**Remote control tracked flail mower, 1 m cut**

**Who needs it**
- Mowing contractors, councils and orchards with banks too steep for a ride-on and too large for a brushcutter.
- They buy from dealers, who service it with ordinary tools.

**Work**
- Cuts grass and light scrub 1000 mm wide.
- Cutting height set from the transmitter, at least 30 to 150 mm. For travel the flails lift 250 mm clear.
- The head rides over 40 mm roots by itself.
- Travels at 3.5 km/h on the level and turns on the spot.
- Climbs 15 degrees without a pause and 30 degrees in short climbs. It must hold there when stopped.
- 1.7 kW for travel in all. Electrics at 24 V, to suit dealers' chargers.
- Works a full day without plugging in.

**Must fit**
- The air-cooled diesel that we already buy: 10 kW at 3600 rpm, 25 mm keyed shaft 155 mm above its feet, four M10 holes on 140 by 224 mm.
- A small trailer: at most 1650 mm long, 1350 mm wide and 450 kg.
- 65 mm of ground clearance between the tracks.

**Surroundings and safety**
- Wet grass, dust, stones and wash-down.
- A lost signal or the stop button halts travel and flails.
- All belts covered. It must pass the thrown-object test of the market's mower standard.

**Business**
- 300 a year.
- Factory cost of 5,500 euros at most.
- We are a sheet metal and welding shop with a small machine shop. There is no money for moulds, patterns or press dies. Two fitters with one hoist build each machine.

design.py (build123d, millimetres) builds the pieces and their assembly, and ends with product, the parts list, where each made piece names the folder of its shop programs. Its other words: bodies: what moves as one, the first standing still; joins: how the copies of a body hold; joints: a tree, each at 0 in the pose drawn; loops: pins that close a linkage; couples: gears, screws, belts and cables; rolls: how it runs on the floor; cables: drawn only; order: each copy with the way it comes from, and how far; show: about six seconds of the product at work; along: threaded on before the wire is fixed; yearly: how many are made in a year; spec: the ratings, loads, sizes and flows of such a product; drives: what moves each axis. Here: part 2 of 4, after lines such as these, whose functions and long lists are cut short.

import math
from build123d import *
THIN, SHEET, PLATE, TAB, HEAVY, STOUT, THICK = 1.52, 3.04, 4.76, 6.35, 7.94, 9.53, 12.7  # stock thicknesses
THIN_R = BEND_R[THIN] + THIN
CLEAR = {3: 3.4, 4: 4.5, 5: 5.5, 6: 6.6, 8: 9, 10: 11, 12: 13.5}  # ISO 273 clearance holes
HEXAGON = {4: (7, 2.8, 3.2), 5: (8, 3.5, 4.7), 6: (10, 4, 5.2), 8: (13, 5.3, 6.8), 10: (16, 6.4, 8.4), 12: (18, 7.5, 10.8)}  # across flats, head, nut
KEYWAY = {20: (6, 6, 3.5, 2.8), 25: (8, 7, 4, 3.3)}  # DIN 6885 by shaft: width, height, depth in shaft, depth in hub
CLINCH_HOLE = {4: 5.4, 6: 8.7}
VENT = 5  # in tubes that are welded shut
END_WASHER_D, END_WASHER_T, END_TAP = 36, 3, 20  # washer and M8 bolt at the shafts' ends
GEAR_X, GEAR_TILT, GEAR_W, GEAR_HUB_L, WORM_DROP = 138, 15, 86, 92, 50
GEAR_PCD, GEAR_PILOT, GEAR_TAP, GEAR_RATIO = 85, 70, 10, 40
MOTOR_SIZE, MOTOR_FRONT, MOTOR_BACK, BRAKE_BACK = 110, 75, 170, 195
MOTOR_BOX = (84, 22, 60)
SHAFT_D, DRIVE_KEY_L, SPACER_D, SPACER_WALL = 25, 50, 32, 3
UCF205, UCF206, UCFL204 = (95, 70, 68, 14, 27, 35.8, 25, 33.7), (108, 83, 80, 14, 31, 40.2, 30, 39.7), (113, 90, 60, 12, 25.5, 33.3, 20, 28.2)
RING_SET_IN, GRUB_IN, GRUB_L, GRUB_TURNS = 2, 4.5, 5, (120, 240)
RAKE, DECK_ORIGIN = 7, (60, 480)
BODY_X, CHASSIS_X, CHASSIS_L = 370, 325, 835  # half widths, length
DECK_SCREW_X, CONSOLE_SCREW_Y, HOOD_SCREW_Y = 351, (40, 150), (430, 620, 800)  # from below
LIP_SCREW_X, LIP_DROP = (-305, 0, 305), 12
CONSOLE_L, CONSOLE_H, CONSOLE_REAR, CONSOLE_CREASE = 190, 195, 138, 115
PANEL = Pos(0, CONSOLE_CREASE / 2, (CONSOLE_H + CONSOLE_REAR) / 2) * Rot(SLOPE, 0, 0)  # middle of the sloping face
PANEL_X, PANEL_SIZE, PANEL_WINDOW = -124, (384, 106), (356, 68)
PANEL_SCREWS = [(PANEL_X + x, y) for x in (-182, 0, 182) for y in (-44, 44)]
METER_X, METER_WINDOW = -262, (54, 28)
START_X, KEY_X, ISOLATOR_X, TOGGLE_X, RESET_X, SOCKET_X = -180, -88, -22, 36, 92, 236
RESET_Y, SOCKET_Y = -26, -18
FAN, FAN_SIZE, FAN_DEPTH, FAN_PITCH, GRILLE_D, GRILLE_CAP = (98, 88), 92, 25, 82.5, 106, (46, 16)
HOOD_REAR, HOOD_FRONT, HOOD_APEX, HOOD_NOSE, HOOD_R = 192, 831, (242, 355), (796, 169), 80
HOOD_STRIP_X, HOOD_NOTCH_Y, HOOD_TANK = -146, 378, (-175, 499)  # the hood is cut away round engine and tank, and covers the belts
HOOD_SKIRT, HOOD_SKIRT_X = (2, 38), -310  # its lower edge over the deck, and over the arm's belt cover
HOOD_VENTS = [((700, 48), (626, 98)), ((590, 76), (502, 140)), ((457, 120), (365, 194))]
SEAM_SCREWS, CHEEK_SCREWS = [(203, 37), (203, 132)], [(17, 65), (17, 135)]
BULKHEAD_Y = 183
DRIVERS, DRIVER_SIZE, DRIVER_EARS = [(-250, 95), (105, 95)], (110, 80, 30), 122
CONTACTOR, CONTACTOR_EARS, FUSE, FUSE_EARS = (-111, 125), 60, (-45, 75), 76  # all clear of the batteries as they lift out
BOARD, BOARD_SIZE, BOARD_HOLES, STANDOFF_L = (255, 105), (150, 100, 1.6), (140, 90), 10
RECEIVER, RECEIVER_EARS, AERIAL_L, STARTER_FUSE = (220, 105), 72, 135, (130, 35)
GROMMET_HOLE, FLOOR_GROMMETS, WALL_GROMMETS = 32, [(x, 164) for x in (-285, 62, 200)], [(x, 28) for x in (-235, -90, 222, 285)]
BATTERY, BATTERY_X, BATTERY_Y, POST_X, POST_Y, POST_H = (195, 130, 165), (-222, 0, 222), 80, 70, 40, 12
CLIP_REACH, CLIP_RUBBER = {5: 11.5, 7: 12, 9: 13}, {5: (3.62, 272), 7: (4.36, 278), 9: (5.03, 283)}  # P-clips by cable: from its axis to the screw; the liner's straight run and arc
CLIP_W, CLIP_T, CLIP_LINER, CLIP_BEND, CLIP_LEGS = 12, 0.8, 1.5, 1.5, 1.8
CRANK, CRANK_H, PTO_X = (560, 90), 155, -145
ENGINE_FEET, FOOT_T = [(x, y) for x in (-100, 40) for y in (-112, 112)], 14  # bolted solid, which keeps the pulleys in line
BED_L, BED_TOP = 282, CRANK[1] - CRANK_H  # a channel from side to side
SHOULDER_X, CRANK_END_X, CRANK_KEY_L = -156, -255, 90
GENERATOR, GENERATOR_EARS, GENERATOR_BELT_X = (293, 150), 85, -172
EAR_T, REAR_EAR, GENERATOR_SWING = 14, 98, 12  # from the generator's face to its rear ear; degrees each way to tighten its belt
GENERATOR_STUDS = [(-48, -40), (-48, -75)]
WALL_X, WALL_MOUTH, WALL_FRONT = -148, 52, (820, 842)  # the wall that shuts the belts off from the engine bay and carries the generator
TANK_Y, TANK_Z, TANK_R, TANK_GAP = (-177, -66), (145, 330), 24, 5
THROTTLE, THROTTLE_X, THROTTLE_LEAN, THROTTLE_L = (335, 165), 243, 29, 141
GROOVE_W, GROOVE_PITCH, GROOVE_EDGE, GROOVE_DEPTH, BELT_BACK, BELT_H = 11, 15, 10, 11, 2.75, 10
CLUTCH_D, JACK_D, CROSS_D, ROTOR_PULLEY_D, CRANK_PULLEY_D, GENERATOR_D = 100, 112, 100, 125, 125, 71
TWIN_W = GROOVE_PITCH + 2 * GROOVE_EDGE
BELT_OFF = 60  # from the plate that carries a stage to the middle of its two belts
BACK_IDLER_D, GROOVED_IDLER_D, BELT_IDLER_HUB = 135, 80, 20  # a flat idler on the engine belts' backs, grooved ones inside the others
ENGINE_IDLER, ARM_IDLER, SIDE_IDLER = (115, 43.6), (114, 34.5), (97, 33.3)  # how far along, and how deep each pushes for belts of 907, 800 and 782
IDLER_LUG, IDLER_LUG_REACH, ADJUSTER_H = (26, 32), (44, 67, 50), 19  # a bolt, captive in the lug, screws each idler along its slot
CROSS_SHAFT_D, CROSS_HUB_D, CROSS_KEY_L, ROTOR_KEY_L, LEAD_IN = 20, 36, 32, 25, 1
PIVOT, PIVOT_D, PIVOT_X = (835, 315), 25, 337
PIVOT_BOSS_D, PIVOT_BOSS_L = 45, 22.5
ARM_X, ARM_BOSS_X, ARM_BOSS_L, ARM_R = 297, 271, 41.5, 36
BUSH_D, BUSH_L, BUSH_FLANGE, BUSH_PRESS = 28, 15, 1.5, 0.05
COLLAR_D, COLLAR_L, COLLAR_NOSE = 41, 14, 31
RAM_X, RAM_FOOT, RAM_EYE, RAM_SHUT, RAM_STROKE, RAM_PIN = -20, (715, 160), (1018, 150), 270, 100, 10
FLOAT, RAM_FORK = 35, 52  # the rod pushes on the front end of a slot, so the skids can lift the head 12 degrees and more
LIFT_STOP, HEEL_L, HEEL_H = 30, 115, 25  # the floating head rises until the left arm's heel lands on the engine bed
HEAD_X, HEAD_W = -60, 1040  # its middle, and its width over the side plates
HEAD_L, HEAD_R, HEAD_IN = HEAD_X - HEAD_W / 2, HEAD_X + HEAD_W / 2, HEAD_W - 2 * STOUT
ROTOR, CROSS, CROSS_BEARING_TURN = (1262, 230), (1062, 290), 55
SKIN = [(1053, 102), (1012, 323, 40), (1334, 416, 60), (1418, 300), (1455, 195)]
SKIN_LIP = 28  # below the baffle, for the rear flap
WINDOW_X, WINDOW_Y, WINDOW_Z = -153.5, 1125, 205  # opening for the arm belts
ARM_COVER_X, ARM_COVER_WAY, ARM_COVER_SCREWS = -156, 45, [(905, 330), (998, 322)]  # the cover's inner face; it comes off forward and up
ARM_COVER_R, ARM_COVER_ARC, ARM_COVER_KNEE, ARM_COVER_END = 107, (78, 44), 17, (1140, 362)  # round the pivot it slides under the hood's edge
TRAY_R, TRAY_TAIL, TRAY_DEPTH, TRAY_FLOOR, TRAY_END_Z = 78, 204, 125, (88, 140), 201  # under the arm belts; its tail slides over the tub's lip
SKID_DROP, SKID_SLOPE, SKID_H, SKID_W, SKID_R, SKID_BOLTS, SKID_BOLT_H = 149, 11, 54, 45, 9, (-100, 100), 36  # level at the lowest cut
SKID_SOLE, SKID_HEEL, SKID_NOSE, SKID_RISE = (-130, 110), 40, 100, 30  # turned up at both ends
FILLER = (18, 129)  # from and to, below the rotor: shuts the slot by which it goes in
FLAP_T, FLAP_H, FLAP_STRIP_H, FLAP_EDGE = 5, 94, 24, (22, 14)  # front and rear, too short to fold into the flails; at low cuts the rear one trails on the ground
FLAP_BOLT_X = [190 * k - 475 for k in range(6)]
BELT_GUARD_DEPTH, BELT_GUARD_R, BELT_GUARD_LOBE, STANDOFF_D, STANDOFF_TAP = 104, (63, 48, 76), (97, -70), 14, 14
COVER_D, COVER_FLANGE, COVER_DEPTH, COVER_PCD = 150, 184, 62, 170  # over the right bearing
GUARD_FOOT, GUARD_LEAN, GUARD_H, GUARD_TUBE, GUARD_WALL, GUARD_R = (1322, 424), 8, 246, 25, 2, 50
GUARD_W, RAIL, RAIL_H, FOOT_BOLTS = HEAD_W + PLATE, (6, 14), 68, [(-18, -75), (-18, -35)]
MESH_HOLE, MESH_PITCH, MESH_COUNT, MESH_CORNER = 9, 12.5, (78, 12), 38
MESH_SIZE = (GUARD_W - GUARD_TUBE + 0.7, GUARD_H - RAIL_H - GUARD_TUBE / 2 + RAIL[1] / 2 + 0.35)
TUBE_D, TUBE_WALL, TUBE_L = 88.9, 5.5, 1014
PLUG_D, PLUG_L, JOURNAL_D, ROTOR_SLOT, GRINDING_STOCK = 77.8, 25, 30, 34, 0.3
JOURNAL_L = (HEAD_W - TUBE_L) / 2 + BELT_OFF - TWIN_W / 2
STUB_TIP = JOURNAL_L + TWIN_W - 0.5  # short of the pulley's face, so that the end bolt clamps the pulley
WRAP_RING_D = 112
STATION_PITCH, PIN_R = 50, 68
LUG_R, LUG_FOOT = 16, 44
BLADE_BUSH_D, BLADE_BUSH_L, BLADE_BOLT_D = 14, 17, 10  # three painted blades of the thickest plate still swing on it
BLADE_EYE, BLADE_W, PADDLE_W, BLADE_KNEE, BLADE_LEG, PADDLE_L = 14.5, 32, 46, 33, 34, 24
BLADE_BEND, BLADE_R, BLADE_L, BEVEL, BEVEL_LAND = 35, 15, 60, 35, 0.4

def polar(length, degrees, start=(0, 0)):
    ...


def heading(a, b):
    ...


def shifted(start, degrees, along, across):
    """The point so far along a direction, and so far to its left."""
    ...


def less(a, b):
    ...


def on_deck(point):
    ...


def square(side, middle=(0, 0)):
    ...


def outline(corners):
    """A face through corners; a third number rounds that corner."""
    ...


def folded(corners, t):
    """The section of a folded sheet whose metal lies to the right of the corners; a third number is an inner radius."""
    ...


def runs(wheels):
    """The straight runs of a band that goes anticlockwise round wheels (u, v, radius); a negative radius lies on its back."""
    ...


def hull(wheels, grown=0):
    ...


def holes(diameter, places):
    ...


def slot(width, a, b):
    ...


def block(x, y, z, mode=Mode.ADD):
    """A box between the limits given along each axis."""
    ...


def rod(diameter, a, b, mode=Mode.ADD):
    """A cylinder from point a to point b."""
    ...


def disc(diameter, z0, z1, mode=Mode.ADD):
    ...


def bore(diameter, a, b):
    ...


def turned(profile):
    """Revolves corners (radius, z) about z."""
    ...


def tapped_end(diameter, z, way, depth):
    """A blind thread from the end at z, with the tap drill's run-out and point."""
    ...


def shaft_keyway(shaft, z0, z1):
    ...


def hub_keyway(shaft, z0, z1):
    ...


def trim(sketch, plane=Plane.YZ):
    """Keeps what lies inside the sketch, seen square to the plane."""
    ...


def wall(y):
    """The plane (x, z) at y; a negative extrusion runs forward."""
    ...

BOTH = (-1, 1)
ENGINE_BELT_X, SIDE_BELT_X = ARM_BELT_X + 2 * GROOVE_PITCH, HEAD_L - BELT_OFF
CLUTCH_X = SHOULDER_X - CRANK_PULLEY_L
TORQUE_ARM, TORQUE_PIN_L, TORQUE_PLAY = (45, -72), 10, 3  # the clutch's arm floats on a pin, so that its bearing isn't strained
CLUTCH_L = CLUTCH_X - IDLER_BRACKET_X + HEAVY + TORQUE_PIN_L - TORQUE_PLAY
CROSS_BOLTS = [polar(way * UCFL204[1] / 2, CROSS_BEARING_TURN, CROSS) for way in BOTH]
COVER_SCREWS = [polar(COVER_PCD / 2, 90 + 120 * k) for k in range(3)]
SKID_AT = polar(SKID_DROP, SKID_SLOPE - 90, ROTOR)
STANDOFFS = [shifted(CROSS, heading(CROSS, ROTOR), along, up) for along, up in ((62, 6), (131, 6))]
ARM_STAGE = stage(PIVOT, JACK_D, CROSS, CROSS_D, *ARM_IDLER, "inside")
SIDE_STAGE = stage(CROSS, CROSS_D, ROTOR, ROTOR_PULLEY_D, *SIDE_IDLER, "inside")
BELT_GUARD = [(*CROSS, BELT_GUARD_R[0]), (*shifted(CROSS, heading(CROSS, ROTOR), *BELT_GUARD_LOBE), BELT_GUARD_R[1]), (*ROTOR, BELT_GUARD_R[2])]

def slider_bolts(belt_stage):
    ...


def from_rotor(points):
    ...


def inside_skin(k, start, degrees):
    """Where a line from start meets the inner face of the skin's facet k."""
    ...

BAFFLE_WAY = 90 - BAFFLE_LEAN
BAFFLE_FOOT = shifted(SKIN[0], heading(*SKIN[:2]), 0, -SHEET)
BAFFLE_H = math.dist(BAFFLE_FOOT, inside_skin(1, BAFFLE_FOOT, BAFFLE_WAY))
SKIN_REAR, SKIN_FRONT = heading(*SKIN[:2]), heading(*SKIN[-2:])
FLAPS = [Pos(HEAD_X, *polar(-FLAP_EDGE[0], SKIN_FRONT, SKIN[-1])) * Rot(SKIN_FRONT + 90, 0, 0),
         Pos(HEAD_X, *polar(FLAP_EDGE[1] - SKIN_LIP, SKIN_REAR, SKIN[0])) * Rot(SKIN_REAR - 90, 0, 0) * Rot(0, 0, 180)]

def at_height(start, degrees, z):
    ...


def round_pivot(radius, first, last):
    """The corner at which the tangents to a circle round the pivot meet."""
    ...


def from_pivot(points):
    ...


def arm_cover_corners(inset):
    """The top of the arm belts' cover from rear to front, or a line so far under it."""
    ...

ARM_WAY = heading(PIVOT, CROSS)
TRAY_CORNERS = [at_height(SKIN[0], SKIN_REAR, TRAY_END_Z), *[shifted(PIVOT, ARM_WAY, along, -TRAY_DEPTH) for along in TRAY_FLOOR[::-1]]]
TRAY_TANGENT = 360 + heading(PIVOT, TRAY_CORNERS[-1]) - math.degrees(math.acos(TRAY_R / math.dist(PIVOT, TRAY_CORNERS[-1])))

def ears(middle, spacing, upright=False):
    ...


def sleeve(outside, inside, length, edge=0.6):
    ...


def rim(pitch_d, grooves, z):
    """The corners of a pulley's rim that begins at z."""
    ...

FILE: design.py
# ---------------------------------------------------------------- head


def head_side(side):
    low = SKID_DROP - 18
    corners = [shifted(ROTOR, SKID_SLOPE, -175, -low), (*shifted(ROTOR, SKID_SLOPE, 142, -low), 20), (1463, 193, 8), (1425, 303, 12), (1337, 423, 66), (1032, 336, 10), (1009, 303, 10), (1052, 69, 6)]
    feet = [shifted(GUARD_FOOT, -GUARD_LEAN, *point) for point in FOOT_BOLTS]
    skid = [shifted(SKID_AT, SKID_SLOPE, along, SKID_BOLT_H) for along in SKID_BOLTS]
    with BuildPart() as plate:
        with BuildSketch(Plane.YZ):
            add(outline(from_rotor(corners)))
            if side < 0:
                add(hull(from_rotor(BELT_GUARD)))  # shuts the whole back of the belt guard
            slot(ROTOR_SLOT, (0, 0), (0, -2 * SKID_DROP))  # the rotor goes in from below
            holes(10, square(UCF206[1]))
            holes(8, from_rotor(feet + skid))
            if side < 0:
                holes(CROSS_SHAFT_D + 15, from_rotor([CROSS]))
                holes(10, from_rotor(CROSS_BOLTS))
                holes(8, from_rotor(slider_bolts(SIDE_STAGE)))
            else:
                holes(6, COVER_SCREWS)
        extrude(amount=-side * STOUT)
    return plate.part


def make_drive_side_plate():
    return head_side(-1)


def make_idle_side_plate():
    return head_side(1)


def make_head_skin():
    y, z = less((WINDOW_Y, WINDOW_Z), ROTOR)
    with BuildPart() as skin:
        extrude(Plane.YZ * folded(from_rotor([polar(-SKIN_LIP, SKIN_REAR, SKIN[0]), *SKIN[1:]]), SHEET), amount=HEAD_IN / 2, both=True)
        for x0, x1 in ((-ARM_X - STOUT, WINDOW_X), (ARM_X - 0.4, ARM_X + STOUT)):  # the arms stand in these
            with BuildSketch(Plane.YZ.offset(x0 - HEAD_X)):
                top, rear = heading(*SKIN[1:3]), heading(*SKIN[:2])
                a = from_rotor([inside_skin(1, (WINDOW_Y, 0), 90)])[0]
                b = from_rotor([inside_skin(0, (0, WINDOW_Z), 0)])[0]
                add(outline([polar(10, top + 90, a), (-300, 150), (-300, z), polar(10, rear + 90, b), polar(10, rear - 90, b), polar(10, top - 90, a)]))
            extrude(amount=x1 - x0, mode=Mode.SUBTRACT)
        for flap in FLAPS:
            for x in FLAP_BOLT_X:
                bore(CLEAR[6], *[(flap * Pos(x, y, 0)).position - Vector(HEAD_X, *ROTOR) for y in (1, -SHEET - 1)])
    return skin.part


def make_baffle():
    with BuildPart() as baffle:
        with BuildSketch():
            Rectangle(HEAD_IN, BAFFLE_H - 1.5, align=(Align.CENTER, Align.MIN))
            holes(10, [(x, 22) for x in (-400, 0, 400)])  # drains
        extrude(amount=-SHEET)
    return baffle.part


ARM_SILL, ARM_KNEE = (at_height(BAFFLE_FOOT, BAFFLE_WAY, z) for z in (WINDOW_Z + 0.5, 275))


def make_lift_arm():
    corners = [polar(ARM_R, 270 - 28, PIVOT), (1005, ARM_SILL[1]), ARM_SILL, ARM_KNEE, (ARM_KNEE[0], 362, 6), polar(ARM_R, 92, PIVOT)]
    with BuildPart() as arm:
        with BuildSketch(Plane.YZ):
            add(outline(from_pivot(corners)))
            Circle(ARM_R)
            holes(PIVOT_BOSS_D + 0.4, [(0, 0)])
        extrude(amount=STOUT / 2, both=True)
    return arm.part


def make_drive_arm():
    """The left arm carries the cross shaft and an idler, and is the back of the belts' casing; its heel is the head's upper stop."""
    top, sole = arm_cover_corners(THIN + 1), on_deck(PIVOT)[1] - BED_TOP
    heel = [(*shifted(PIVOT, 180 - RAKE - LIFT_STOP, along, sole - up), *radius) for along, up, *radius in ((HEEL_L, HEEL_H, 10), (HEEL_L, 0, 3), (0, 0))]
    corners = [PIVOT, polar(TRAY_R, TRAY_TANGENT, PIVOT), *[(*corner, THIN_R) for corner in TRAY_CORNERS[:0:-1]], TRAY_CORNERS[0], at_height(SKIN[0], SKIN_REAR, ARM_SILL[1]),
               ARM_SILL, ARM_KNEE, (ARM_KNEE[0], top[-1][1] + 1, 4), *top[-2::-1], *heel]
    with BuildPart() as arm:
        with BuildSketch(Plane.YZ):
            add(outline(from_pivot(corners[::-1])))
            Circle(TRAY_R)
            holes(PIVOT_BOSS_D + 0.4, [(0, 0)])
            for diameter, places in ((CROSS_SHAFT_D + 15, [CROSS]), (10, CROSS_BOLTS), (8, slider_bolts(ARM_STAGE))):
                holes(diameter, from_pivot(places))
        extrude(amount=STOUT / 2, both=True)
    return arm.part


def make_arm_belt_tray():
    width = ARM_X + ARM_COVER_X - 0.5
    tail = [(*round_pivot(TRAY_R, TRAY_TANGENT, TRAY_TAIL), TRAY_R - THIN), shifted(PIVOT, TRAY_TAIL, TRAY_R, -3)]
    with BuildPart() as tray:
        extrude(Plane.YZ * folded(from_pivot(TRAY_CORNERS + tail), THIN), amount=width, dir=(1, 0, 0))
        for diameter, x in ((22, ADJUSTER_H), (8, BELT_OFF), (8, width - 20)):  # for the idler's bolt, and drains
            bore(diameter, *[(x, *shifted((0, 0), ARM_WAY, ARM_IDLER[0], way * 5 - TRAY_DEPTH)) for way in BOTH])
    return tray.part


def make_arm_boss():
    return sleeve(PIVOT_BOSS_D, BUSH_D, ARM_BOSS_L, 1)


def make_rod_lug():
    low, high = (less(polar(along, SKIN_REAR, SKIN[0]), RAM_EYE) for along in (2, 150))
    with BuildPart() as lug:
        with BuildSketch(Plane.YZ):
            add(outline([low, high, (0, 18, 20), (-FLOAT - 13, 14, 12), (-FLOAT - 13, -14, 12), (0, -18, 20)]))
            slot(RAM_PIN + 0.4, (-FLOAT, 0), (-0.2, 0))
        extrude(amount=TAB / 2, both=True)
    return lug.part


def make_head_rib():
    """Stands in the head's rear box behind the rod lug."""
    rear, top = heading(*SKIN[:2]), heading(*SKIN[1:3])
    corner, peak = inside_skin(1, BAFFLE_FOOT, rear), inside_skin(1, BAFFLE_FOOT, BAFFLE_WAY)
    corners = [polar(20, rear, BAFFLE_FOOT), polar(20, BAFFLE_WAY, BAFFLE_FOOT), polar(-12, BAFFLE_WAY, peak), polar(-12, top, peak), (*corner, SKIN[1][2] + 1)]
    with BuildPart() as rib:
        with BuildSketch(Plane.YZ):
            add(outline(from_rotor(corners)))
        extrude(amount=PLATE / 2, both=True)
    return rib.part


def ski(raised):
    """The corners of a skid's sole from heel to nose, or of a line so far above it."""
    shift = raised * math.tan(math.radians(SKID_RISE / 2))
    heel, toe = (SKID_SOLE[0] + shift, raised), (SKID_SOLE[1] - shift, raised)
    return [polar(SKID_HEEL - shift, 180 - SKID_RISE, heel), (*heel, SKID_R), (*toe, SKID_R), polar(SKID_NOSE - shift, SKID_RISE, toe)]


def make_skid():
    with BuildPart() as skid:
        extrude(Plane.YZ * folded(ski(0)[::-1], PLATE), amount=SKID_W / 2, both=True)
    return skid.part


def make_skid_cheek():
    corners = ski(PLATE)
    with BuildPart() as plate:
        with BuildSketch(Plane.YZ):
            add(outline([*corners[:-1], at_height(corners[2], SKID_RISE, SKID_H - 4), (SKID_SOLE[1] + 60, SKID_H), (SKID_SOLE[0], SKID_H, 15)]))
            holes(CLEAR[8], [(y, SKID_BOLT_H) for y in SKID_BOLTS])
        extrude(amount=PLATE / 2, both=True)
    return plate.part


def make_slot_filler():
    with BuildPart() as filler:
        with BuildSketch(Plane.YZ):
            with Locations((0, -sum(FILLER) / 2)):
                RectangleRounded(ROTOR_SLOT - 1, FILLER[1] - FILLER[0], 3)
        extrude(amount=STOUT / 2, both=True)
    return filler.part


def flap_band(height, above, thickness):
    with BuildPart() as strip:
        with BuildSketch(wall(0)):
            with Locations((0, above - height / 2)):
                RectangleRounded(HEAD_IN - 4, height, 3)
            holes(CLEAR[6], [(x, 0) for x in FLAP_BOLT_X])
        extrude(amount=-thickness)
    return strip.part


def make_flap():
    return flap_band(FLAP_H, FLAP_STRIP_H / 2, FLAP_T)


def make_flap_strip():
    return flap_band(FLAP_STRIP_H, FLAP_STRIP_H / 2, SHEET)


def make_belt_guard_face():
    with BuildPart() as face:
        with BuildSketch(Plane.YZ):
            add(hull(from_rotor(BELT_GUARD)))
            holes(CLEAR[6], from_rotor(STANDOFFS))
        extrude(amount=THIN)
    return face.part


def make_belt_guard_rim():
    wheels = from_rotor(BELT_GUARD)
    a, b = runs(wheels)[1]
    with BuildPart() as strip:
        with BuildSketch(Plane.YZ):
            add(hull(wheels) - hull(wheels, -THIN))
            with Locations(((a[0] + b[0]) / 2, (a[1] + b[1]) / 2)):
                Rectangle(0.4, 10, rotation=heading(a, b), mode=Mode.SUBTRACT)  # the seam, underneath
        extrude(amount=BELT_GUARD_DEPTH - THIN - 1)
    return strip.part


STANDOFF_POST_L, COVER_POST_L = BELT_GUARD_DEPTH - THIN, ARM_X + ARM_COVER_X


def standoff_post(length):
    with BuildPart() as post:
        disc(STANDOFF_D, 0, length)
        tapped_end(6, length, -1, STANDOFF_TAP)
    return post.part


def make_guard_standoff():
    return standoff_post(STANDOFF_POST_L)


def make_cover_standoff():
    return standoff_post(COVER_POST_L)


def make_arm_belt_cover():
    with BuildPart() as cover:
        extrude(Plane.YZ * folded(from_pivot(arm_cover_corners(0)), THIN), amount=ARM_X + STOUT + ARM_COVER_X, dir=(-1, 0, 0))
    return cover.part


def make_arm_cover_cheek():
    """Overlaps the belt wall behind, and stands in the head's window in front."""
    start, (y, z, r), *top = arm_cover_corners(0)
    tail = at_height(TRAY_CORNERS[-1], TRAY_TANGENT - 90, PIVOT[1] - TRAY_R - 8)
    front = [less(ARM_COVER_END, (0, THIN)), (WINDOW_Y - 5, 356), (1045, 328, 10), (1038, WINDOW_Z + 2), (1031, WINDOW_Z + 2), (1021, TRAY_END_Z - 4.5)]
    with BuildPart() as panel:
        with BuildSketch(Plane.YZ):
            add(outline(from_pivot([start, (y, z, r + THIN), *top, *front, *[(*corner, THIN_R) for corner in TRAY_CORNERS[1:]], tail][::-1])))
            slot(COLLAR_D + 6, (0, 0), polar(-TRAY_R, ARM_COVER_WAY))
            holes(CLEAR[6], from_pivot(ARM_COVER_SCREWS))
        extrude(amount=THIN, dir=(1, 0, 0))
    return panel.part


def make_bearing_cover():
    with BuildPart() as cover:
        revolve(Plane.XZ * folded([(COVER_FLANGE / 2, 0), (COVER_D / 2, 0, 2), (COVER_D / 2 - 6, COVER_DEPTH - THIN, 10), (0, COVER_DEPTH - THIN)], THIN), Axis.Z)
        for point in COVER_SCREWS:
            bore(CLEAR[6], (*point, -1), (*point, THIN + 1))
    return cover.part


def make_guard_hoop():
    half = GUARD_W / 2
    with BuildPart() as hoop:
        with BuildLine() as path:
            FilletPolyline((-half, 0, 0), (-half, 0, GUARD_H), (half, 0, GUARD_H), (half, 0, 0), radius=GUARD_R)
        with BuildSketch():
            with Locations((-half, 0)):
                Circle(GUARD_TUBE / 2)
                Circle(GUARD_TUBE / 2 - GUARD_WALL, mode=Mode.SUBTRACT)
        sweep(path=path.line)
    return hoop.part


def make_guard_rail():
    with BuildPart() as rail:
        Box(GUARD_W - GUARD_TUBE, *RAIL)
    return rail.part


def make_guard_mesh():
    half, top = MESH_SIZE[0] / 2, MESH_SIZE[1] / 2
    panel = outline([(-half, -top), (half, -top), (half, top, MESH_CORNER), (-half, top, MESH_CORNER)])
    opening = Rectangle(MESH_HOLE, MESH_HOLE).wire()
    openings = [place * opening for place in GridLocations(MESH_PITCH, MESH_PITCH, *MESH_COUNT)]
    with BuildPart() as mesh:
        extrude(Face(panel.wire(), openings), amount=THIN, dir=(0, 0, 1), clean=False)
    return mesh.part


def make_guard_foot():
    r = GUARD_TUBE / 2
    with BuildPart() as foot:
        with BuildSketch(Plane.YZ):
            add(outline([(-42, -92, 8), (r, -92, 8), (r, 0), (-r, 0), (-r, 45), (-r - 6, 45), (-42, -25, 20)]))
            holes(CLEAR[8], FOOT_BOLTS)
        extrude(amount=PLATE / 2, both=True)
    return foot.part


# ---------------------------------------------------------------- rotor


def make_rotor_tube():
    with BuildPart() as tube:
        disc(TUBE_D, -TUBE_L / 2, TUBE_L / 2)
        disc(TUBE_D - 2 * TUBE_WALL, -TUBE_L / 2, TUBE_L / 2, Mode.SUBTRACT)
        bore(VENT, (0, 0, 0), (*polar(TUBE_D, 45), 0))
    return tube.part


def stub(end, stock):
    """A plug for the tube, whose end lies at z = 0, and the journal, which ends as given; before grinding it has stock on it."""
    plug, r = PLUG_D / 2, JOURNAL_D / 2 + stock
    return [(0, -PLUG_L), (plug - 1.5, -PLUG_L), (plug, 1.5 - PLUG_L), (plug, 0), (r + 2, 0), (r, 2), (r, JOURNAL_L - 0.8), (r - 0.8, JOURNAL_L), *end]


def make_drive_stub(stock=0):
    r, tip = SHAFT_D / 2 + stock, STUB_TIP
    with BuildPart() as part:
        turned(stub([(r, JOURNAL_L), (r, tip - 0.6), (r - 0.6, tip), (0, tip)], stock))
        shaft_keyway(SHAFT_D, tip - ROTOR_KEY_L - 5, tip - 5)
        tapped_end(8, tip, -1, END_TAP)
    return part.part


def make_idle_stub(stock=0):
    with BuildPart() as part:
        turned(stub([(0, JOURNAL_L)], stock))
    return part.part


def make_wrap_ring():
    with BuildPart() as ring:
        disc(WRAP_RING_D, 0, SHEET)
        disc(TUBE_D + 0.4, 0, SHEET, Mode.SUBTRACT)
    return ring.part


def make_lug():
    with BuildPart() as lug:
        with BuildSketch():
            add(hull([(0, 0, LUG_R), (-LUG_FOOT / 2 + 2, -32, 2), (LUG_FOOT / 2 - 2, -32, 2)]))
            holes(TUBE_D, [(0, -PIN_R)])
            holes(BLADE_BOLT_D + 0.5, [(0, 0)])
        extrude(amount=TAB)
    return lug.part


def make_blade_bush():
    return sleeve(BLADE_BUSH_D, BLADE_BOLT_D + 0.2, BLADE_BUSH_L, 0.3)


def paddle(tip, bevelled):
    """The section of a blade's wide end at y = tip, after or before both edges are ground."""
    half, run = PADDLE_W / 2, (PLATE - BEVEL_LAND) / math.tan(math.radians(BEVEL)) * bevelled
    return wall(tip) * outline([(-half, 0), (half, 0), (half, BEVEL_LAND), (half - run, PLATE), (run - half, PLATE), (-half, BEVEL_LAND)])


BLADE_LEG_PLACE = Pos(0, BLADE_KNEE, 0) * Rot(BLADE_BEND, 0, 0)


def make_straight_blade(bevelled=True):
    with BuildPart() as blade:
        with BuildSketch():
            Circle(BLADE_W / 2)
            Rectangle(BLADE_W, BLADE_L, align=(Align.CENTER, Align.MIN))
            holes(BLADE_EYE, [(0, 0)])
        extrude(amount=PLATE)
        extrude(paddle(BLADE_L, bevelled), amount=PADDLE_L)
    return blade.part


def make_bent_blade(bevelled=True):
    with BuildPart() as blade:
        extrude(Plane.YZ * folded([polar(BLADE_LEG, BLADE_BEND, (BLADE_KNEE, 0)), (BLADE_KNEE, 0, BLADE_R), (0, 0)], PLATE), amount=BLADE_W / 2, both=True)
        disc(BLADE_W, 0, PLATE)
        disc(BLADE_EYE, 0, PLATE, Mode.SUBTRACT)
        extrude(BLADE_LEG_PLACE * paddle(BLADE_LEG, bevelled), amount=PADDLE_L)
    return blade.part


# ---------------------------------------------------------------- covers

CONSOLE_CORNERS = [(0, CONSOLE_REAR), (CONSOLE_CREASE, CONSOLE_H), (CONSOLE_L, CONSOLE_H)]
FAN_SCREWS = square(FAN_PITCH)


def make_console():
    half = BODY_X - THIN
    with BuildPart() as console:
        extrude(Plane.YZ * folded([(0, -LIP_DROP), *CONSOLE_CORNERS, (CONSOLE_L, CONSOLE_H - 20)], THIN), amount=half, both=True)
        for side in BOTH:
            block((side * CHASSIS_X, side * BODY_X), (-1, 5), (-LIP_DROP, 4), Mode.SUBTRACT)
        for x in LIP_SCREW_X:
            bore(CLEAR[6], (x, -1, 0), (x, 5, 0))
        with BuildSketch(Plane(PANEL)):
            with Locations((PANEL_X, 0)):
                RectangleRounded(*PANEL_WINDOW, 6)
            for diameter, places in ((CLINCH_HOLE[4], PANEL_SCREWS), (22.3, [(RESET_X, RESET_Y)]), (30.3, [(SOCKET_X, SOCKET_Y)])):
                with Locations(*places):
                    Circle(diameter / 2)
        extrude(amount=-THIN, mode=Mode.SUBTRACT)
    return console.part


def cheek(corners, flange, screws):
    """A left side panel with a foot that is folded inward from y = flange[0] to flange[1]."""
    extrude(wall(0) * folded([(35 - BODY_X, 0), (-BODY_X, 0), (-BODY_X, 400)], THIN), amount=-CHASSIS_L)
    trim(outline(corners))
    for y0, y1 in ((-1, flange[0]), (flange[1], CHASSIS_L + 1)):
        block((-BODY_X - 1, 0), (y0, y1), (-1, 5), Mode.SUBTRACT)
    for y in screws:
        bore(CLINCH_HOLE[6], (-DECK_SCREW_X, y, -1), (-DECK_SCREW_X, y, THIN + 1))


def console_cheek():
    cheek([(0, -1), *[(*corner, THIN_R) for corner in CONSOLE_CORNERS], (CONSOLE_L, -1)], (0, BULKHEAD_Y - 5), CONSOLE_SCREW_Y)


def make_left_console_cheek():
    with BuildPart() as panel:
        console_cheek()
        with BuildSketch(Plane.YZ.offset(-BODY_X)):
            with Locations(FAN):
                Circle(FAN_SIZE / 2 - 2)
                with Locations(*FAN_SCREWS):
                    Circle(CLEAR[4] / 2)
        extrude(amount=THIN, mode=Mode.SUBTRACT)
    return panel.part


def make_right_console_cheek():
    with BuildPart() as panel:
        console_cheek()
        mirror(about=Plane.YZ, mode=Mode.REPLACE)
    return panel.part


PANEL_HOLES = {START_X: 22.3, KEY_X: 22.3, ISOLATOR_X: 36.3, TOGGLE_X: 12.3}


def make_control_panel():
    with BuildPart() as panel:
        with BuildSketch():
            with Locations((PANEL_X, 0)):
                RectangleRounded(*PANEL_SIZE, 3)
            with Locations((METER_X, 0)):
                Rectangle(*METER_WINDOW, mode=Mode.SUBTRACT)
            holes(CLEAR[4], PANEL_SCREWS)
            for x, diameter in PANEL_HOLES.items():
                holes(diameter, [(x, 0)])
        extrude(amount=THIN)
    return panel.part


def make_grille():
    with BuildPart() as grille:
        with BuildSketch():
            Circle(GRILLE_D / 2)
            with Locations(*FAN_SCREWS):
                Circle(8)
            holes(CLEAR[4], [(0, 0), *FAN_SCREWS])
            for k in range(18):
                slot(5.5, polar(27, 20 * k), polar(45, 20 * k))
        extrude(amount=THIN)
    return grille.part


def make_grille_cap():
    r, height = GRILLE_CAP[0] / 2, GRILLE_CAP[1]
    with BuildPart() as cap:
        turned([(0, 0), (r, 0), (r, height - 5), (r - 5, height), (0, height)])
        tapped_end(4, 0, 1, 10)
    return cap.part


HOOD_FALL = heading(HOOD_NOSE, (HOOD_FRONT, 0))
HOOD_PROFILE = [(HOOD_REAR, CONSOLE_H), (*HOOD_APEX, HOOD_R), (*HOOD_NOSE, THIN_R), (HOOD_FRONT, 0), (HOOD_FRONT, -1), (HOOD_REAR, -1)]


def make_hood():
    top = heading(HOOD_APEX, HOOD_NOSE)
    notch, tank = (polar((y - HOOD_APEX[0]) / math.cos(math.radians(top)), top, HOOD_APEX) for y in (HOOD_NOTCH_Y, HOOD_TANK[1]))
    hem, lip = (at_height(HOOD_NOSE, HOOD_FALL, z) for z in HOOD_SKIRT)
    with BuildPart() as hood:
        extrude(Plane.YZ.offset(THIN - BODY_X) * folded([(HOOD_REAR, CONSOLE_H), (*HOOD_APEX, HOOD_R - THIN), HOOD_NOSE, hem], THIN), amount=BODY_X - 2 * THIN)
        beside = math.dist(notch, tank)
        cut = outline([(HOOD_TANK[0], 0, 15), (100, 0), (100, 900), (HOOD_STRIP_X, 900), (HOOD_STRIP_X, beside, 5), (HOOD_TANK[0], beside, 15)])
        extrude(Plane((0, *notch), x_dir=(1, 0, 0), z_dir=(0, *polar(1, top + 90))) * cut, amount=400, both=True, mode=Mode.SUBTRACT)
        with BuildSketch(Plane((HOOD_SKIRT_X, *lip), x_dir=(1, 0, 0), z_dir=(0, *polar(1, HOOD_FALL + 90)))):
            RectangleRounded(400, 100, 2, align=Align.MIN)
        extrude(amount=5, both=True, mode=Mode.SUBTRACT)
    return hood.part


def make_left_hood_cheek():
    with BuildPart() as panel:
        cheek(HOOD_PROFILE, (BULKHEAD_Y + 42, HOOD_FRONT - 6), HOOD_SCREW_Y)
        with BuildSketch(Plane.YZ.offset(-BODY_X)):
            for a, b in HOOD_VENTS + [((420, 150), (355, 124))]:
                with Locations(((a[0] + b[0]) / 2, (a[1] + b[1]) / 2)):
                    SlotCenterToCenter(math.dist(a, b), 11, rotation=heading(a, b))
            with Locations(*SEAM_SCREWS):
                Circle(CLEAR[6] / 2)
        extrude(amount=THIN, mode=Mode.SUBTRACT)
    return panel.part


def make_right_hood_cheek():
    face = BULKHEAD_Y + SHEET
    with BuildPart() as panel:
        extrude(Plane.XY.offset(45) * folded([(32, face), (-THIN, face), (-THIN, HOOD_NOTCH_Y)], THIN), amount=320)
        trim(outline([*HOOD_PROFILE[:4], (face - 1, 0), (face - 1, 155), (HOOD_REAR, 155)]))
        for x, z in CHEEK_SCREWS:
            bore(CLEAR[6], (x, face - 1, z), (x, face + 5, z))
    return panel.part


def make_control_board():
    with BuildPart() as board:
        with BuildSketch():
            Rectangle(*BOARD_SIZE[:2])
            with GridLocations(*BOARD_HOLES, 2, 2):
                Circle(1.6, mode=Mode.SUBTRACT)
        extrude(amount=BOARD_SIZE[2])
    return board.part


# ---------------------------------------------------------------- standard parts


def hexagon(flats, z0, z1):
    with BuildSketch(Plane.XY.offset(z0)) as sketch:
        RegularPolygon(flats / 2, 6, major_radius=False)
    extrude(sketch.sketch, amount=z1 - z0)


def hex_bolt(d, length):
    """ISO 4017"""
    with BuildPart() as bolt:
        hexagon(HEXAGON[d][0], 0, HEXAGON[d][1])
        disc(d, -length, 0)
    return bolt.part


def hex_nut(d, locking=False):
    """ISO 4032, or ISO 10511 with its nylon collar"""
    flats, _, height = HEXAGON[d]
    with BuildPart() as nut:
        hexagon(flats, 0, height)
        if locking:
            disc(0.9 * flats, height, height + {4: 1.8}.get(d, 0.3 * d))
        disc(d, 0, 2 * height, Mode.SUBTRACT)
    return nut.part


def button_screw(d, length):
    """ISO 7380"""
    r, height = {3: 2.85, 4: 3.8, 5: 4.75, 6: 5.25}[d], 0.55 * d
    with BuildPart() as screw:
        turned([(0, -length), (d / 2, -length), (d / 2, 0), (r, 0), (r, 0.3 * height), (0.75 * r, 0.75 * height), (0.45 * r, height), (0, height)])
        with BuildSketch(Plane.XY.offset(height)):
            RegularPolygon({3: 2, 4: 2.5, 5: 3, 6: 4}[d] / 2, 6, major_radius=False)
        extrude(amount=-0.6 * height, mode=Mode.SUBTRACT)
    return screw.part


def ring(outside, inside, z0, z1):
    with BuildPart() as part:
        disc(outside, z0, z1)
        disc(inside, z0, z1, Mode.SUBTRACT)
    return part.part


def set_screw(d, length):
    """ISO 4026"""
    with BuildPart() as screw:
        disc(d, -length, 0)
        with BuildSketch():
            RegularPolygon(d / 4, 6, major_radius=False)
        extrude(amount=-0.39 * length, mode=Mode.SUBTRACT)
    return screw.part


def shoulder_screw(length):
    """ISO 7379"""
    with BuildPart() as screw:
        turned([(0, 7), (8, 7), (8, 0), (RAM_PIN / 2, 0), (RAM_PIN / 2, -length), (4, -length), (4, -length - 13), (0, -length - 13)])
        with BuildSketch(Plane.XY.offset(7)):
            RegularPolygon(2.5, 6, major_radius=False)
        extrude(amount=-4, mode=Mode.SUBTRACT)
    return screw.part


def clinch_nut(d):
    outside, height = {4: (7.9, 2), 6: (11, 4)}[d]
    with BuildPart() as nut:
        turned([(d / 2, -0.9), (CLINCH_HOLE[d] / 2, -0.9), (CLINCH_HOLE[d] / 2, 0), (outside / 2, 0), (outside / 2, height), (d / 2, height)])
    return nut.part


def parallel_key(shaft, length):
    """DIN 6885 A"""
    with BuildPart() as key:
        with BuildSketch():
            SlotOverall(length, KEYWAY[shaft][0])
        extrude(amount=KEYWAY[shaft][1])
    return key.part

def bearing_rings(size):
    inside, outside, width = size
    parting = inside + 0.4 * (outside - inside)
    return ring(parting, inside, 0, width), ring(outside, parting + 0.1, 0, width)


def flange_bearing(size, oval=False):
    """The housing with its outer ring, and the inner ring, which grub screws lock to the shaft."""
    flange, spacing, hub, thickness, height, overall, shaft, race = size
    with BuildPart() as housing:
        with BuildSketch():
            if oval:
                ear = (flange - spacing) / 2
                add(hull([(-spacing / 2, 0, ear), (0, 0, hub / 2), (spacing / 2, 0, ear), (0, 0, hub / 2)]))
            else:
                RectangleRounded(flange, flange, (flange - spacing) / 2)
            holes(12, ears((0, 0), spacing) if oval else square(spacing))
        extrude(amount=thickness)
        turned([(0, thickness), (hub / 2 - 1, thickness), (0.46 * hub, height), (0, height)])
        rod(6, (0, 0, thickness + 7), (0, hub / 2 + 7, thickness + 7))  # grease nipple
        disc(race + 0.1, 0, height, Mode.SUBTRACT)
        disc(0.75 * hub, 0, 6, Mode.SUBTRACT)
        disc(0.72 * hub, height - 2, height, Mode.SUBTRACT)
    with BuildPart() as inner:
        add(ring(race, shaft, RING_SET_IN, overall))
        for turn in GRUB_TURNS:
            bore(6, (0, 0, overall - GRUB_IN), (*polar(race, turn), overall - GRUB_IN))
    return housing.part, inner.part


def make_pivot_bush():
    r = (BUSH_D + BUSH_PRESS) / 2
    with BuildPart() as bush:
        turned([(PIVOT_D / 2 + 0.03, -BUSH_L), (r, -BUSH_L), (r, 0), (17.5, 0), (17.5, BUSH_FLANGE), (PIVOT_D / 2 + 0.03, BUSH_FLANGE)])
    return bush.part


def make_belt_idler_pulley():
    r = BACK_IDLER_D / 2
    side = [(12.05, 9), (22, 9), (22, 1.5), (r - 2, 1.5), (r - 2, 17), (r, 17)]
    with BuildPart() as pulley:
        turned(side + [(radius, -z) for radius, z in side[::-1]])
    return pulley.part


def make_grooved_idler_pulley():
    side = [(12.05, 9), (20, 9), (21, TWIN_W / 2)]
    with BuildPart() as pulley:
        turned([(r, -z) for r, z in side] + rim(GROOVED_IDLER_D, 2, -TWIN_W / 2) + side[::-1])
    return pulley.part


def make_grommet():
    r, inside, lip = GROMMET_HOLE / 2, GROMMET_HOLE / 2 - 3, GROMMET_HOLE / 2 + 2
    with BuildPart() as grommet:
        turned([(inside, 3), (r, 3), (lip, 1.5), (lip, 0), (r, 0), (r, -SHEET), (lip, -SHEET), (lip, -SHEET - 1.5), (r, -SHEET - 3), (inside, -SHEET - 3)])
    return grommet.part


def clipped(d):
    """How far a P-clip holds its cable's axis off the sheet."""
    return d / 2 + CLIP_LINER + CLIP_T


def clip_band(d):
    r, bend, upper, end = clipped(d) - CLIP_T / 2, CLIP_BEND + CLIP_T / 2, CLIP_LEGS - CLIP_T / 2, CLIP_REACH[d] + 6
    fall = math.degrees(math.asin((clipped(d) - upper - bend) / (r + bend)))
    knee = polar(r + bend, fall)[0]
    with BuildPart() as clip:
        with BuildLine(Plane.XZ) as path:
            Line((end, CLIP_T / 2), (0, CLIP_T / 2))
            CenterArc((0, clipped(d)), r, -90, -270 - fall)
            CenterArc((knee, upper + bend), bend, 180 - fall, 90 + fall)
            Line((knee, upper), (end, upper))
        with BuildSketch(Plane((end, 0, CLIP_T / 2), x_dir=(0, 1, 0), z_dir=(-1, 0, 0))):
            Rectangle(CLIP_W, CLIP_T)
        sweep(path=path.line)
        bore(5.3, (CLIP_REACH[d], 0, -1), (CLIP_REACH[d], 0, 5))
        fillet(clip.edges().filter_by(Axis.Z).group_by(Axis.X)[-1], 0.4 * CLIP_W)
    return clip.part


def clip_liner(d):
    run, arc = CLIP_RUBBER[d]
    with BuildPart() as liner:
        with BuildSketch(Plane.YZ) as channel:  # grips the band's edges
            with Locations((0, (CLIP_T + CLIP_LINER - 0.8) / 2)):
                Rectangle(CLIP_W + 2.4, CLIP_T + CLIP_LINER + 0.8)
            with Locations((0, CLIP_T / 2)):
                Rectangle(CLIP_W + 0.1, CLIP_T + 0.1, mode=Mode.SUBTRACT)
            with Locations((0, -0.5)):
                Rectangle(CLIP_W - 4, 1.2, mode=Mode.SUBTRACT)
        extrude(amount=run)
        revolve(channel.sketch, axis=Axis((0, 0, clipped(d)), (0, 1, 0)), revolution_arc=arc)
        split(bisect_by=Plane.XY)  # the screw presses its lips flat
    return liner.part


# ---------------------------------------------------------------- bought units


def make_reducer_housing():
    half, drop = GEAR_W / 2, -WORM_DROP
    with BuildPart() as housing:
        with BuildSketch(Plane.YZ):
            with Locations((0, -12)):
                RectangleRounded(120, 144, 14)
        extrude(amount=half, both=True)
        rod(GEAR_PILOT, (-half - 3, 0, 0), (half + 3, 0, 0))
        rod(64, (0, -58, drop), (0, 8 - MOTOR_FRONT, drop))
        with BuildSketch(wall(-MOTOR_FRONT)):
            with Locations((0, drop)):
                RectangleRounded(MOTOR_SIZE, MOTOR_SIZE, 14)
        extrude(amount=-8)
        bore(40.1, (-50, 0, 0), (50, 0, 0))
        bore(96, (-24, 0, 0), (24, 0, 0))
        bore(34, (0, -40, drop), (0, 40, drop))
        bore(17.1, (0, -MOTOR_FRONT, drop), (0, 54, drop))
        for side in BOTH:
            for point in square(GEAR_PCD / math.sqrt(2)):
                bore(8, (side * half, *point), (side * (half - GEAR_TAP), *point))
                bore(6.8, (side * half, *point), (side * (half - GEAR_TAP - 4), *point))
    return housing.part


def make_reducer_output():
    with BuildPart() as output:
        disc(40, -GEAR_HUB_L / 2, GEAR_HUB_L / 2)
        disc(2 * (WORM_DROP - 11.5), -13, 13)  # bronze worm wheel
        disc(SHAFT_D, -GEAR_HUB_L / 2, GEAR_HUB_L / 2, Mode.SUBTRACT)
        hub_keyway(SHAFT_D, -GEAR_HUB_L / 2, GEAR_HUB_L / 2)
    return output.part


def make_motor_stator():
    drop = -WORM_DROP
    with BuildPart() as stator:
        with BuildSketch(wall(-MOTOR_FRONT)):
            with Locations((0, drop)):
                RectangleRounded(MOTOR_SIZE, MOTOR_SIZE, 22)
        extrude(amount=MOTOR_BACK - MOTOR_FRONT)
        bore(17.1, (0, -MOTOR_FRONT, drop), (0, -MOTOR_BACK, drop))
        bore(63, (0, -MOTOR_FRONT - 18, drop), (0, 18 - MOTOR_BACK, drop))
    return stator.part


def make_motor_rotor():
    drop = -WORM_DROP
    with BuildPart() as rotor:
        rod(17, (0, 52, drop), (0, 6 - BRAKE_BACK, drop))
        rod(22, (0, 24, drop), (0, -24, drop))  # worm
        rod(62, (0, -MOTOR_FRONT - 20, drop), (0, 20 - MOTOR_BACK, drop))
        rod(70, (0, -MOTOR_BACK - 3, drop), (0, -MOTOR_BACK - 8, drop))  # brake disc
    return rotor.part


def make_motor_brake():
    drop = -WORM_DROP
    with BuildPart() as brake:
        rod(100, (0, -MOTOR_BACK, drop), (0, -BRAKE_BACK, drop))
        bore(74, (0, -MOTOR_BACK, drop), (0, -MOTOR_BACK - 8.3, drop))
        bore(19, (0, -MOTOR_BACK, drop), (0, 4 - BRAKE_BACK, drop))
    return brake.part


def make_motor_box():
    width, depth, height = MOTOR_BOX
    middle = -BRAKE_BACK - depth / 2
    with BuildPart() as box:
        with BuildSketch(wall(-BRAKE_BACK)):
            with Locations((0, -WORM_DROP)):
                RectangleRounded(width, height, 4)
        extrude(amount=depth)
        for z in (-12, 12):
            rod(17, (-width / 2, middle, z - WORM_DROP), (-width / 2 - 10, middle, z - WORM_DROP))  # glands
    return box.part


def make_engine_block():
    with BuildPart() as engine:
        with BuildSketch(Plane.YZ.offset(PTO_X + 10)):
            with Locations((0, -18)):
                RectangleRounded(184, 256, 45)
        extrude(amount=50 - PTO_X)
        rod(156, (PTO_X, 0, 0), (PTO_X + 10, 0, 0))  # bearing cover
        block((-128, 60), (-135, 135), (-CRANK_H, FOOT_T - CRANK_H))
        block((-100, 10), (-50, 60), (105, 290))  # cylinder and head
        with BuildSketch(*[Plane.XY.offset(122 + 14 * k) for k in range(12)]):
            with Locations((-45, 8)):
                RectangleRounded(150, 146, 20)
        extrude(amount=4)
        rod(40, (10, 60, 250), (192, 60, 250))  # inlet
        rod(38, (-60, 55, 250), (-60, 110, 250))  # exhaust
        block((-140, 50), (-170, -60), (137, 145))  # tank bracket
        rod(13, (-127, -42, 100), (-127, -42, 130))  # injection pump's outlet
        rod(30, (-125, 70, -70), (-125, 118, -40))  # oil filler
        rod(34, (30, -92, 40), (30, -140, 40))  # fuel solenoid
        bore(35.1, (PTO_X, 0, 0), (61, 0, 0))
        bore(156, (-95, 0, 0), (15, 0, 0))
        for x, y in ENGINE_FEET:
            bore(CLEAR[10], (x, y, -CRANK_H), (x, y, FOOT_T - CRANK_H))
    return engine.part


def make_crankshaft():
    """Its z runs toward the output end, from the machine's middle."""
    with BuildPart() as crank:
        disc(35, -80, -SHOULDER_X)
        disc(140, -10, 90)
        disc(250, -140, -75)  # flywheel
        disc(SHAFT_D, -SHOULDER_X, -CRANK_END_X)
        shaft_keyway(SHAFT_D, -CRANK_END_X - CRANK_KEY_L - 5, -CRANK_END_X - 5)
        tapped_end(10, -CRANK_END_X, -1, 26)
    return crank.part


def make_fan_housing():
    with BuildPart() as housing:
        with BuildSketch(Plane.YZ.offset(60)):
            Circle(150)
            add(outline([(-147, 0), (120, 0), (90, 222, 25), (-66, 222), (-66, 145), (-147, 145, 25)]))
        extrude(amount=120)
        fillet(housing.faces().sort_by(Axis.X)[-1].edges(), 14)
        bore(280, (60, 0, 0), (172, 0, 0))
    return housing.part


def make_recoil_starter():
    with BuildPart() as recoil:
        revolve(outline([(180, 0), (180, 104), (215, 96), (230, 70), (230, 0)]), Axis.X)
        with Locations(*[Rot(20 * k, 0, 0) * Pos(200, 0, 102) for k in range(18)]):
            Box(22, 9, 16, mode=Mode.SUBTRACT)  # air slots
        rod(16, (205, -60, 60), (205, -92, 92))
        rod(18, (205, -122, 66), (205, -66, 122))  # handle
    return recoil.part


def make_fuel_tank():
    with BuildPart() as tank:
        block((-167, 117), TANK_Y, TANK_Z)
        fillet(tank.edges(), TANK_R)
        with BuildSketch(Plane.XY.offset(205)):
            with Locations((-25, -121.5)):
                RectangleRounded(290, 111, 26)
        extrude(amount=3)  # seam
        block((-155, 105), (-165, -78), (157, 318), Mode.SUBTRACT)
    return tank.part


def make_fuel_cap():
    with BuildPart() as cap:
        with BuildSketch(Plane.XY.offset(330)):
            with Locations((-5, -121)):
                Circle(31)
                with PolarLocations(36, 8):
                    Circle(8, mode=Mode.SUBTRACT)
        extrude(amount=22)
    return cap.part


def make_rocker_cover():
    with BuildPart() as cover:
        block((-105, 15), (-50, 60), (290, 332))
        fillet(cover.edges().filter_by(Axis.Z) + cover.edges().group_by(Axis.Z)[-1], 12)
        for x in (-78, -12):
            rod(15, (x, -5, 332), (x, -5, 342))  # cover nuts
        rod(16, (-45, -35, 332), (-45, -45, 352))  # injector
        rod(8, (-60, 30, 332), (-95, 30, 350))  # decompressor
        rod(20, (-45, 35, 332), (-45, 35, 346))  # breather
        with BuildLine() as pipe:  # from the injection pump
            FilletPolyline((-45, -42, 346), (-127, -42, 346), (-127, -42, 130), radius=20)
        with BuildSketch(Plane.XY.offset(130)):
            with Locations((-127, -42)):
                Circle(3.5)
        sweep(path=pipe.line)
    return cover.part


def make_silencer():
    with BuildPart() as silencer:
        with BuildSketch(Plane.YZ.offset(-162)):
            with Locations((170, 240)):
                RectangleRounded(120, 150, 40)
        extrude(amount=200)
        fillet(silencer.edges().filter_by(Plane.YZ), 8)
        with Locations(*[(x, y, 315) for x in range(-137, 20, 30) for y in (152, 188)]):
            Box(16, 20, 8, mode=Mode.SUBTRACT)  # heat shield
        for x in (-150, -62, 26):
            rod(11, (x, 170, 314), (x, 170, 320))  # its screws
        rod(62, (-130, 200, 200), (-130, 310, 145))  # tail pipe
        bore(54, (-130, 250, 175), (-130, 312, 144))
    return silencer.part


def make_air_cleaner():
    with BuildPart() as cleaner:
        turned([(0, 130), (52, 130, 8), (55, 185), (59, 185), (59, 193), (55, 193), (55, 300), (59, 300), (59, 318, 6), (26, 322), (26, 332), (53, 332), (53, 352, 10), (0, 358)])
    return cleaner.part


def make_starter_motor():
    with BuildPart() as starter:
        rod(76, (-75, 130, 30), (60, 130, 30))
        rod(42, (-35, 135, 84), (60, 135, 84))  # solenoid
        rod(8, (-35, 135, 84), (-49, 135, 84))
    return starter.part


def make_generator_body():
    with BuildPart() as body:
        turned([(9, 0), (66, 0), (66, -42), (69, -42), (69, -72), (66, -72), (66, -112), (52, -124), (0, -124), (0, -116), (9, -116)])
        with BuildSketch():
            SlotCenterToCenter(2 * GENERATOR_EARS, 28, rotation=90)
            holes(10, ears((0, 0), 2 * GENERATOR_EARS, True))
            holes(18, [(0, 0)])
        extrude(amount=-EAR_T)
        disc(96, -100, -16, Mode.SUBTRACT)
        with Locations(*[Rot(0, 0, 20 * k + 10) * Pos(64, 0, -92) for k in range(18)]):
            Box(12, 8, 26, mode=Mode.SUBTRACT)  # cooling slots
        with BuildSketch(Plane.XY.offset(-REAR_EAR)):  # rear ear, in line with the hinge
            with Locations((0, GENERATOR_EARS - 8)):
                SlotCenterToCenter(16, 28, rotation=90)
            holes(CLEAR[10], [(0, GENERATOR_EARS)])
        extrude(amount=-EAR_T)
        for x, z in GENERATOR_STUDS:
            rod(8, (x, 40, z), (x, 68, z))  # output studs
    return body.part


def make_generator_rotor():
    z = WALL_X - GENERATOR_BELT_X - GROOVE_EDGE
    with BuildPart() as rotor:
        turned([(0, -114), (8.95, -114), (8.95, -95), (47, -95), (47, -21), (8.95, -21), (8.95, z), *rim(GENERATOR_D, 1, z), (11, z + 20), (11, z + 28), (0, z + 28)])
    return rotor.part


def make_clutch_rotor():
    z = CLUTCH_X - ENGINE_BELT_X - TWIN_W / 2
    end = CLUTCH_X - CRANK_END_X + 2
    with BuildPart() as rotor:
        turned([(SHAFT_D / 2, 0), (20, 0), (20, z), *rim(CLUTCH_D, 2, z), (40, z + TWIN_W), (40, 45), (65, 45), (65, 51), (60, 51), (60, 52), (65, 52), (65, 70),
                (20, 70), (20, CLUTCH_L - 2), (23, CLUTCH_L - 2), (23, CLUTCH_L), (5.5, CLUTCH_L), (5.5, end), (SHAFT_D / 2, end)])
        hub_keyway(SHAFT_D, 0, end)
    return rotor.part


def make_clutch_field():
    reach = math.hypot(*TORQUE_ARM)
    with BuildPart() as field:
        disc(124, 70.4, CLUTCH_L - 4)
        with BuildSketch(Plane.XY.offset(CLUTCH_L - 4)):
            add(hull([(0, 0, 45), (reach, 0, 15)]))
            slot(RAM_PIN + TORQUE_PLAY, (reach - 3, 0), (reach + 2, 0))
        extrude(amount=4)
        disc(40.1, 70, CLUTCH_L, Mode.SUBTRACT)
        disc(47, CLUTCH_L - 2.2, CLUTCH_L, Mode.SUBTRACT)
    return field.part


def make_actuator_body():
    """The pins lie along x and the rod runs along z."""
    with BuildPart() as body:
        with BuildSketch(Plane.XY.offset(22)):
            with Locations((23, 0)):
                SlotCenterToCenter(46, 52)
        extrude(amount=43)
        rod(42, (46, 0, 65), (46, 0, 157))  # motor
        disc(38, 65, RAM_SHUT - RAM_FORK - 4)
        disc(41, RAM_SHUT - RAM_FORK - 18, RAM_SHUT - RAM_FORK - 4)  # wiper
        block((-14, 14), (-14, 14), (0, 22))
        rod(28, (-14, 0, 0), (14, 0, 0))
        block((-TAB / 2 - 0.2, TAB / 2 + 0.2), (-20, 20), (-20, 20), Mode.SUBTRACT)
        bore(RAM_PIN + 0.2, (-14, 0, 0), (14, 0, 0))
        disc(28.2, 63, RAM_SHUT, Mode.SUBTRACT)
    return body.part


def make_actuator_rod():
    with BuildPart() as ram:
        disc(28, 63 - RAM_SHUT, 0)
        with Locations((0, 0, 0)):
            Sphere(14)
        block((-TAB / 2 - 0.2, TAB / 2 + 0.2), (-20, 20), (-RAM_FORK, 20), Mode.SUBTRACT)
        bore(RAM_PIN + 0.2, (-15, 0, 0), (15, 0, 0))
    return ram.part


def make_throttle_housing():
    with BuildPart() as housing:
        disc(66, 0, 30)
        fillet(housing.edges().group_by(Axis.Z)[-1], 5)
        with BuildSketch(Plane.XY.offset(12)):
            Circle(11.1)
            add(outline([(0, -9), polar(60, 90 - THROTTLE_LEAN, polar(5, -THROTTLE_LEAN)), (0, 70), polar(60, 150 - THROTTLE_LEAN, polar(5, 240 - THROTTLE_LEAN))]))
            holes(8, [(0, 0)])
        extrude(amount=6, mode=Mode.SUBTRACT)
        for point in ears((0, 0), 36, True):
            bore(6, (*point, 0), (*point, 10))
    return housing.part


def make_throttle_lever():
    with BuildPart() as lever:
        disc(22, 12, 18)
        block((0, THROTTLE_L - 12), (-4, 4), (12, 18))
        disc(8.1, 12, 18, Mode.SUBTRACT)
    return lever.part


def make_throttle_boot():
    with BuildPart() as boot:
        revolve(Pos(0, 0, 15) * outline([(34, 0), (34, 13, 2), (66, 6), (66, 0)]), Axis((0, 0, 15), (1, 0, 0)))
        block((0, THROTTLE_L), (-4, 4), (12, 18), Mode.SUBTRACT)
    return boot.part


def make_throttle_knob():
    with BuildPart() as knob:
        with Locations((THROTTLE_L, 0, 15)):
            Sphere(19)
        block((0, THROTTLE_L - 12), (-4, 4), (12, 18), Mode.SUBTRACT)
    return knob.part


def make_battery():
    with BuildPart() as battery:
        with BuildSketch():
            RectangleRounded(*BATTERY[:2], 6)
        extrude(amount=BATTERY[2])
        for side in BOTH:
            rod(16, (side * POST_X, POST_Y, BATTERY[2]), (side * POST_X, POST_Y, BATTERY[2] + POST_H))
    return battery.part


def eared(length, width, spacing):
    """A 3 mm base with a screw hole at each end."""
    with BuildSketch() as base:
        RectangleRounded(length, width, 4)
        holes(CLEAR[4], ears((0, 0), spacing))
    extrude(base.sketch, amount=3)


def make_motor_driver():
    width, height, depth = DRIVER_SIZE
    with BuildPart() as driver:
        eared(DRIVER_EARS + 12, height, DRIVER_EARS)
        block((-width / 2, width / 2), (-height / 2, height / 2), (3, depth))
        with Locations(*[(x, 0, depth) for x in range(-48, 50, 8)]):
            Box(4, height, 12, mode=Mode.SUBTRACT)  # fins
        for x in (-15, 15):
            rod(8, (x, height / 2, 20), (x, height / 2 + 8, 20))  # supply studs
    return driver.part


def make_contactor():
    with BuildPart() as contactor:
        eared(CONTACTOR_EARS + 12, 30, CONTACTOR_EARS)
        disc(44, 3, 34)
        for x in (-11, 11):
            rod(8, (x, 0, 34), (x, 0, 42))
    return contactor.part


def make_fuse():
    with BuildPart() as fuse:
        eared(FUSE_EARS + 12, 28, FUSE_EARS)
        block((-31, 31), (-14, 14), (3, 22))
        for x in (-21, 21):
            rod(8, (x, 0, 22), (x, 0, 32))
    return fuse.part


def make_receiver():
    with BuildPart() as receiver:
        eared(RECEIVER_EARS + 12, 44, RECEIVER_EARS)
        block((-29, 29), (-22, 22), (3, 24))
        rod(9, (18, 10, 24), (18, 10, 38))
        rod(3, (18, 10, 33), (18, AERIAL_L, 33))  # a thin whip that stands clear above the console
    return receiver.part


def make_fan_frame():
    with BuildPart() as frame:
        with BuildSketch():
            RectangleRounded(FAN_SIZE, FAN_SIZE, 4)
            holes(FAN_SIZE - 4, [(0, 0)])
            holes(4.3, FAN_SCREWS)
        extrude(amount=FAN_DEPTH)
        disc(37, FAN_DEPTH - 3, FAN_DEPTH)
        for turn in (0, 90):
            with Locations(Pos(0, 0, FAN_DEPTH - 1.5) * Rot(0, 0, turn)):
                Box(FAN_SIZE - 2, 4, 3)
        disc(4, 6, FAN_DEPTH)
    return frame.part


def make_fan_rotor():
    with BuildPart() as rotor:
        disc(37, 3, FAN_DEPTH - 3.4)
        with Locations(*[Rot(0, 0, 360 / 7 * k) * Pos(29, 0, 12) * Rot(40, 0, 0) for k in range(7)]):
            Box(26, 22, 1.2)
        disc(4.1, 5.8, FAN_DEPTH, Mode.SUBTRACT)
    return rotor.part


def panel_device(thread, depth, top):
    """What stands in a round hole: a threaded barrel, and the corners of what shows above the panel."""
    turned([(0, -depth), (thread / 2 - 1.5, -depth), (thread / 2 - 1.5, -14), (thread / 2, -14), (thread / 2, 0), *top])


def panel_nut(thread):
    with BuildPart() as nut:
        hexagon(thread + 6, 0, 4)
        disc(thread, 0, 4, Mode.SUBTRACT)
    return nut.part


def make_start_button():
    with BuildPart() as button:
        panel_device(22, 45, [(18, 0), (18, 5), (16, 6), (16, 15, 5), (0, 18)])
    return button.part


def make_key_switch():
    with BuildPart() as switch:
        panel_device(22, 50, [(22, 0), (22, 8), (15, 16), (0, 16)])
        block((-4, 4), (-1, 1), (16, 24))
        with BuildSketch(Plane.XZ):
            with Locations((0, 34)):
                RectangleRounded(28, 24, 8)
        extrude(amount=3.5, both=True)
        with Locations(Pos(0, -9, 36) * Rot(0, 90, 0)):
            Torus(11, 1)  # ring with the spare key
        with BuildSketch(Plane((0, -27, 20), x_dir=(1, 0, 0), z_dir=(0, -0.8, 0.6))):
            RectangleRounded(28, 32, 8)
        extrude(amount=3.5, both=True)
    return switch.part


def make_isolator():
    with BuildPart() as isolator:
        panel_device(36, 44, [(27, 0), (27, 5), (14, 9), (14, 24), (0, 24)])
        for x in (-9, 9):
            rod(8, (x, 0, -44), (x, 0, -56))
        disc(10.2, 7, 24, Mode.SUBTRACT)  # bayonet for the key, which comes out a quarter turn back
        disc(17, 11.4, 14.6, Mode.SUBTRACT)
        block((-1.7, 1.7), (-8.3, 8.3), (14, 24), Mode.SUBTRACT)
    return isolator.part


def make_isolator_key():
    with BuildPart() as key:
        disc(20, 24, 50)
        disc(10, 8, 24)
        rod(3, (-8, 0, 13), (8, 0, 13))  # bayonet pin
        with BuildSketch(Plane.XZ):
            add(outline([(-12, 38), (12, 38), (56, 58, 3), (56, 70, 3), (-12, 58, 4)]))
        extrude(amount=4, both=True)
    return key.part


def make_toggle_switch():
    with BuildPart() as toggle:
        panel_device(12, 32, [(10, 0), (10, 4), (6, 8), (0, 8)])
        rod(7, (0, 0, 5), (0, -9, 26))
    return toggle.part


def make_reset_button():
    with BuildPart() as button:
        panel_device(22, 40, [(17, 0), (17, 5), (12, 7), (12, 20, 4), (0, 20)])
    return button.part


def make_charging_socket():
    with BuildPart() as socket:
        panel_device(30, 36, [(24, 0), (24, 4), (20, 5), (20, 12, 4), (0, 13)])
    return socket.part
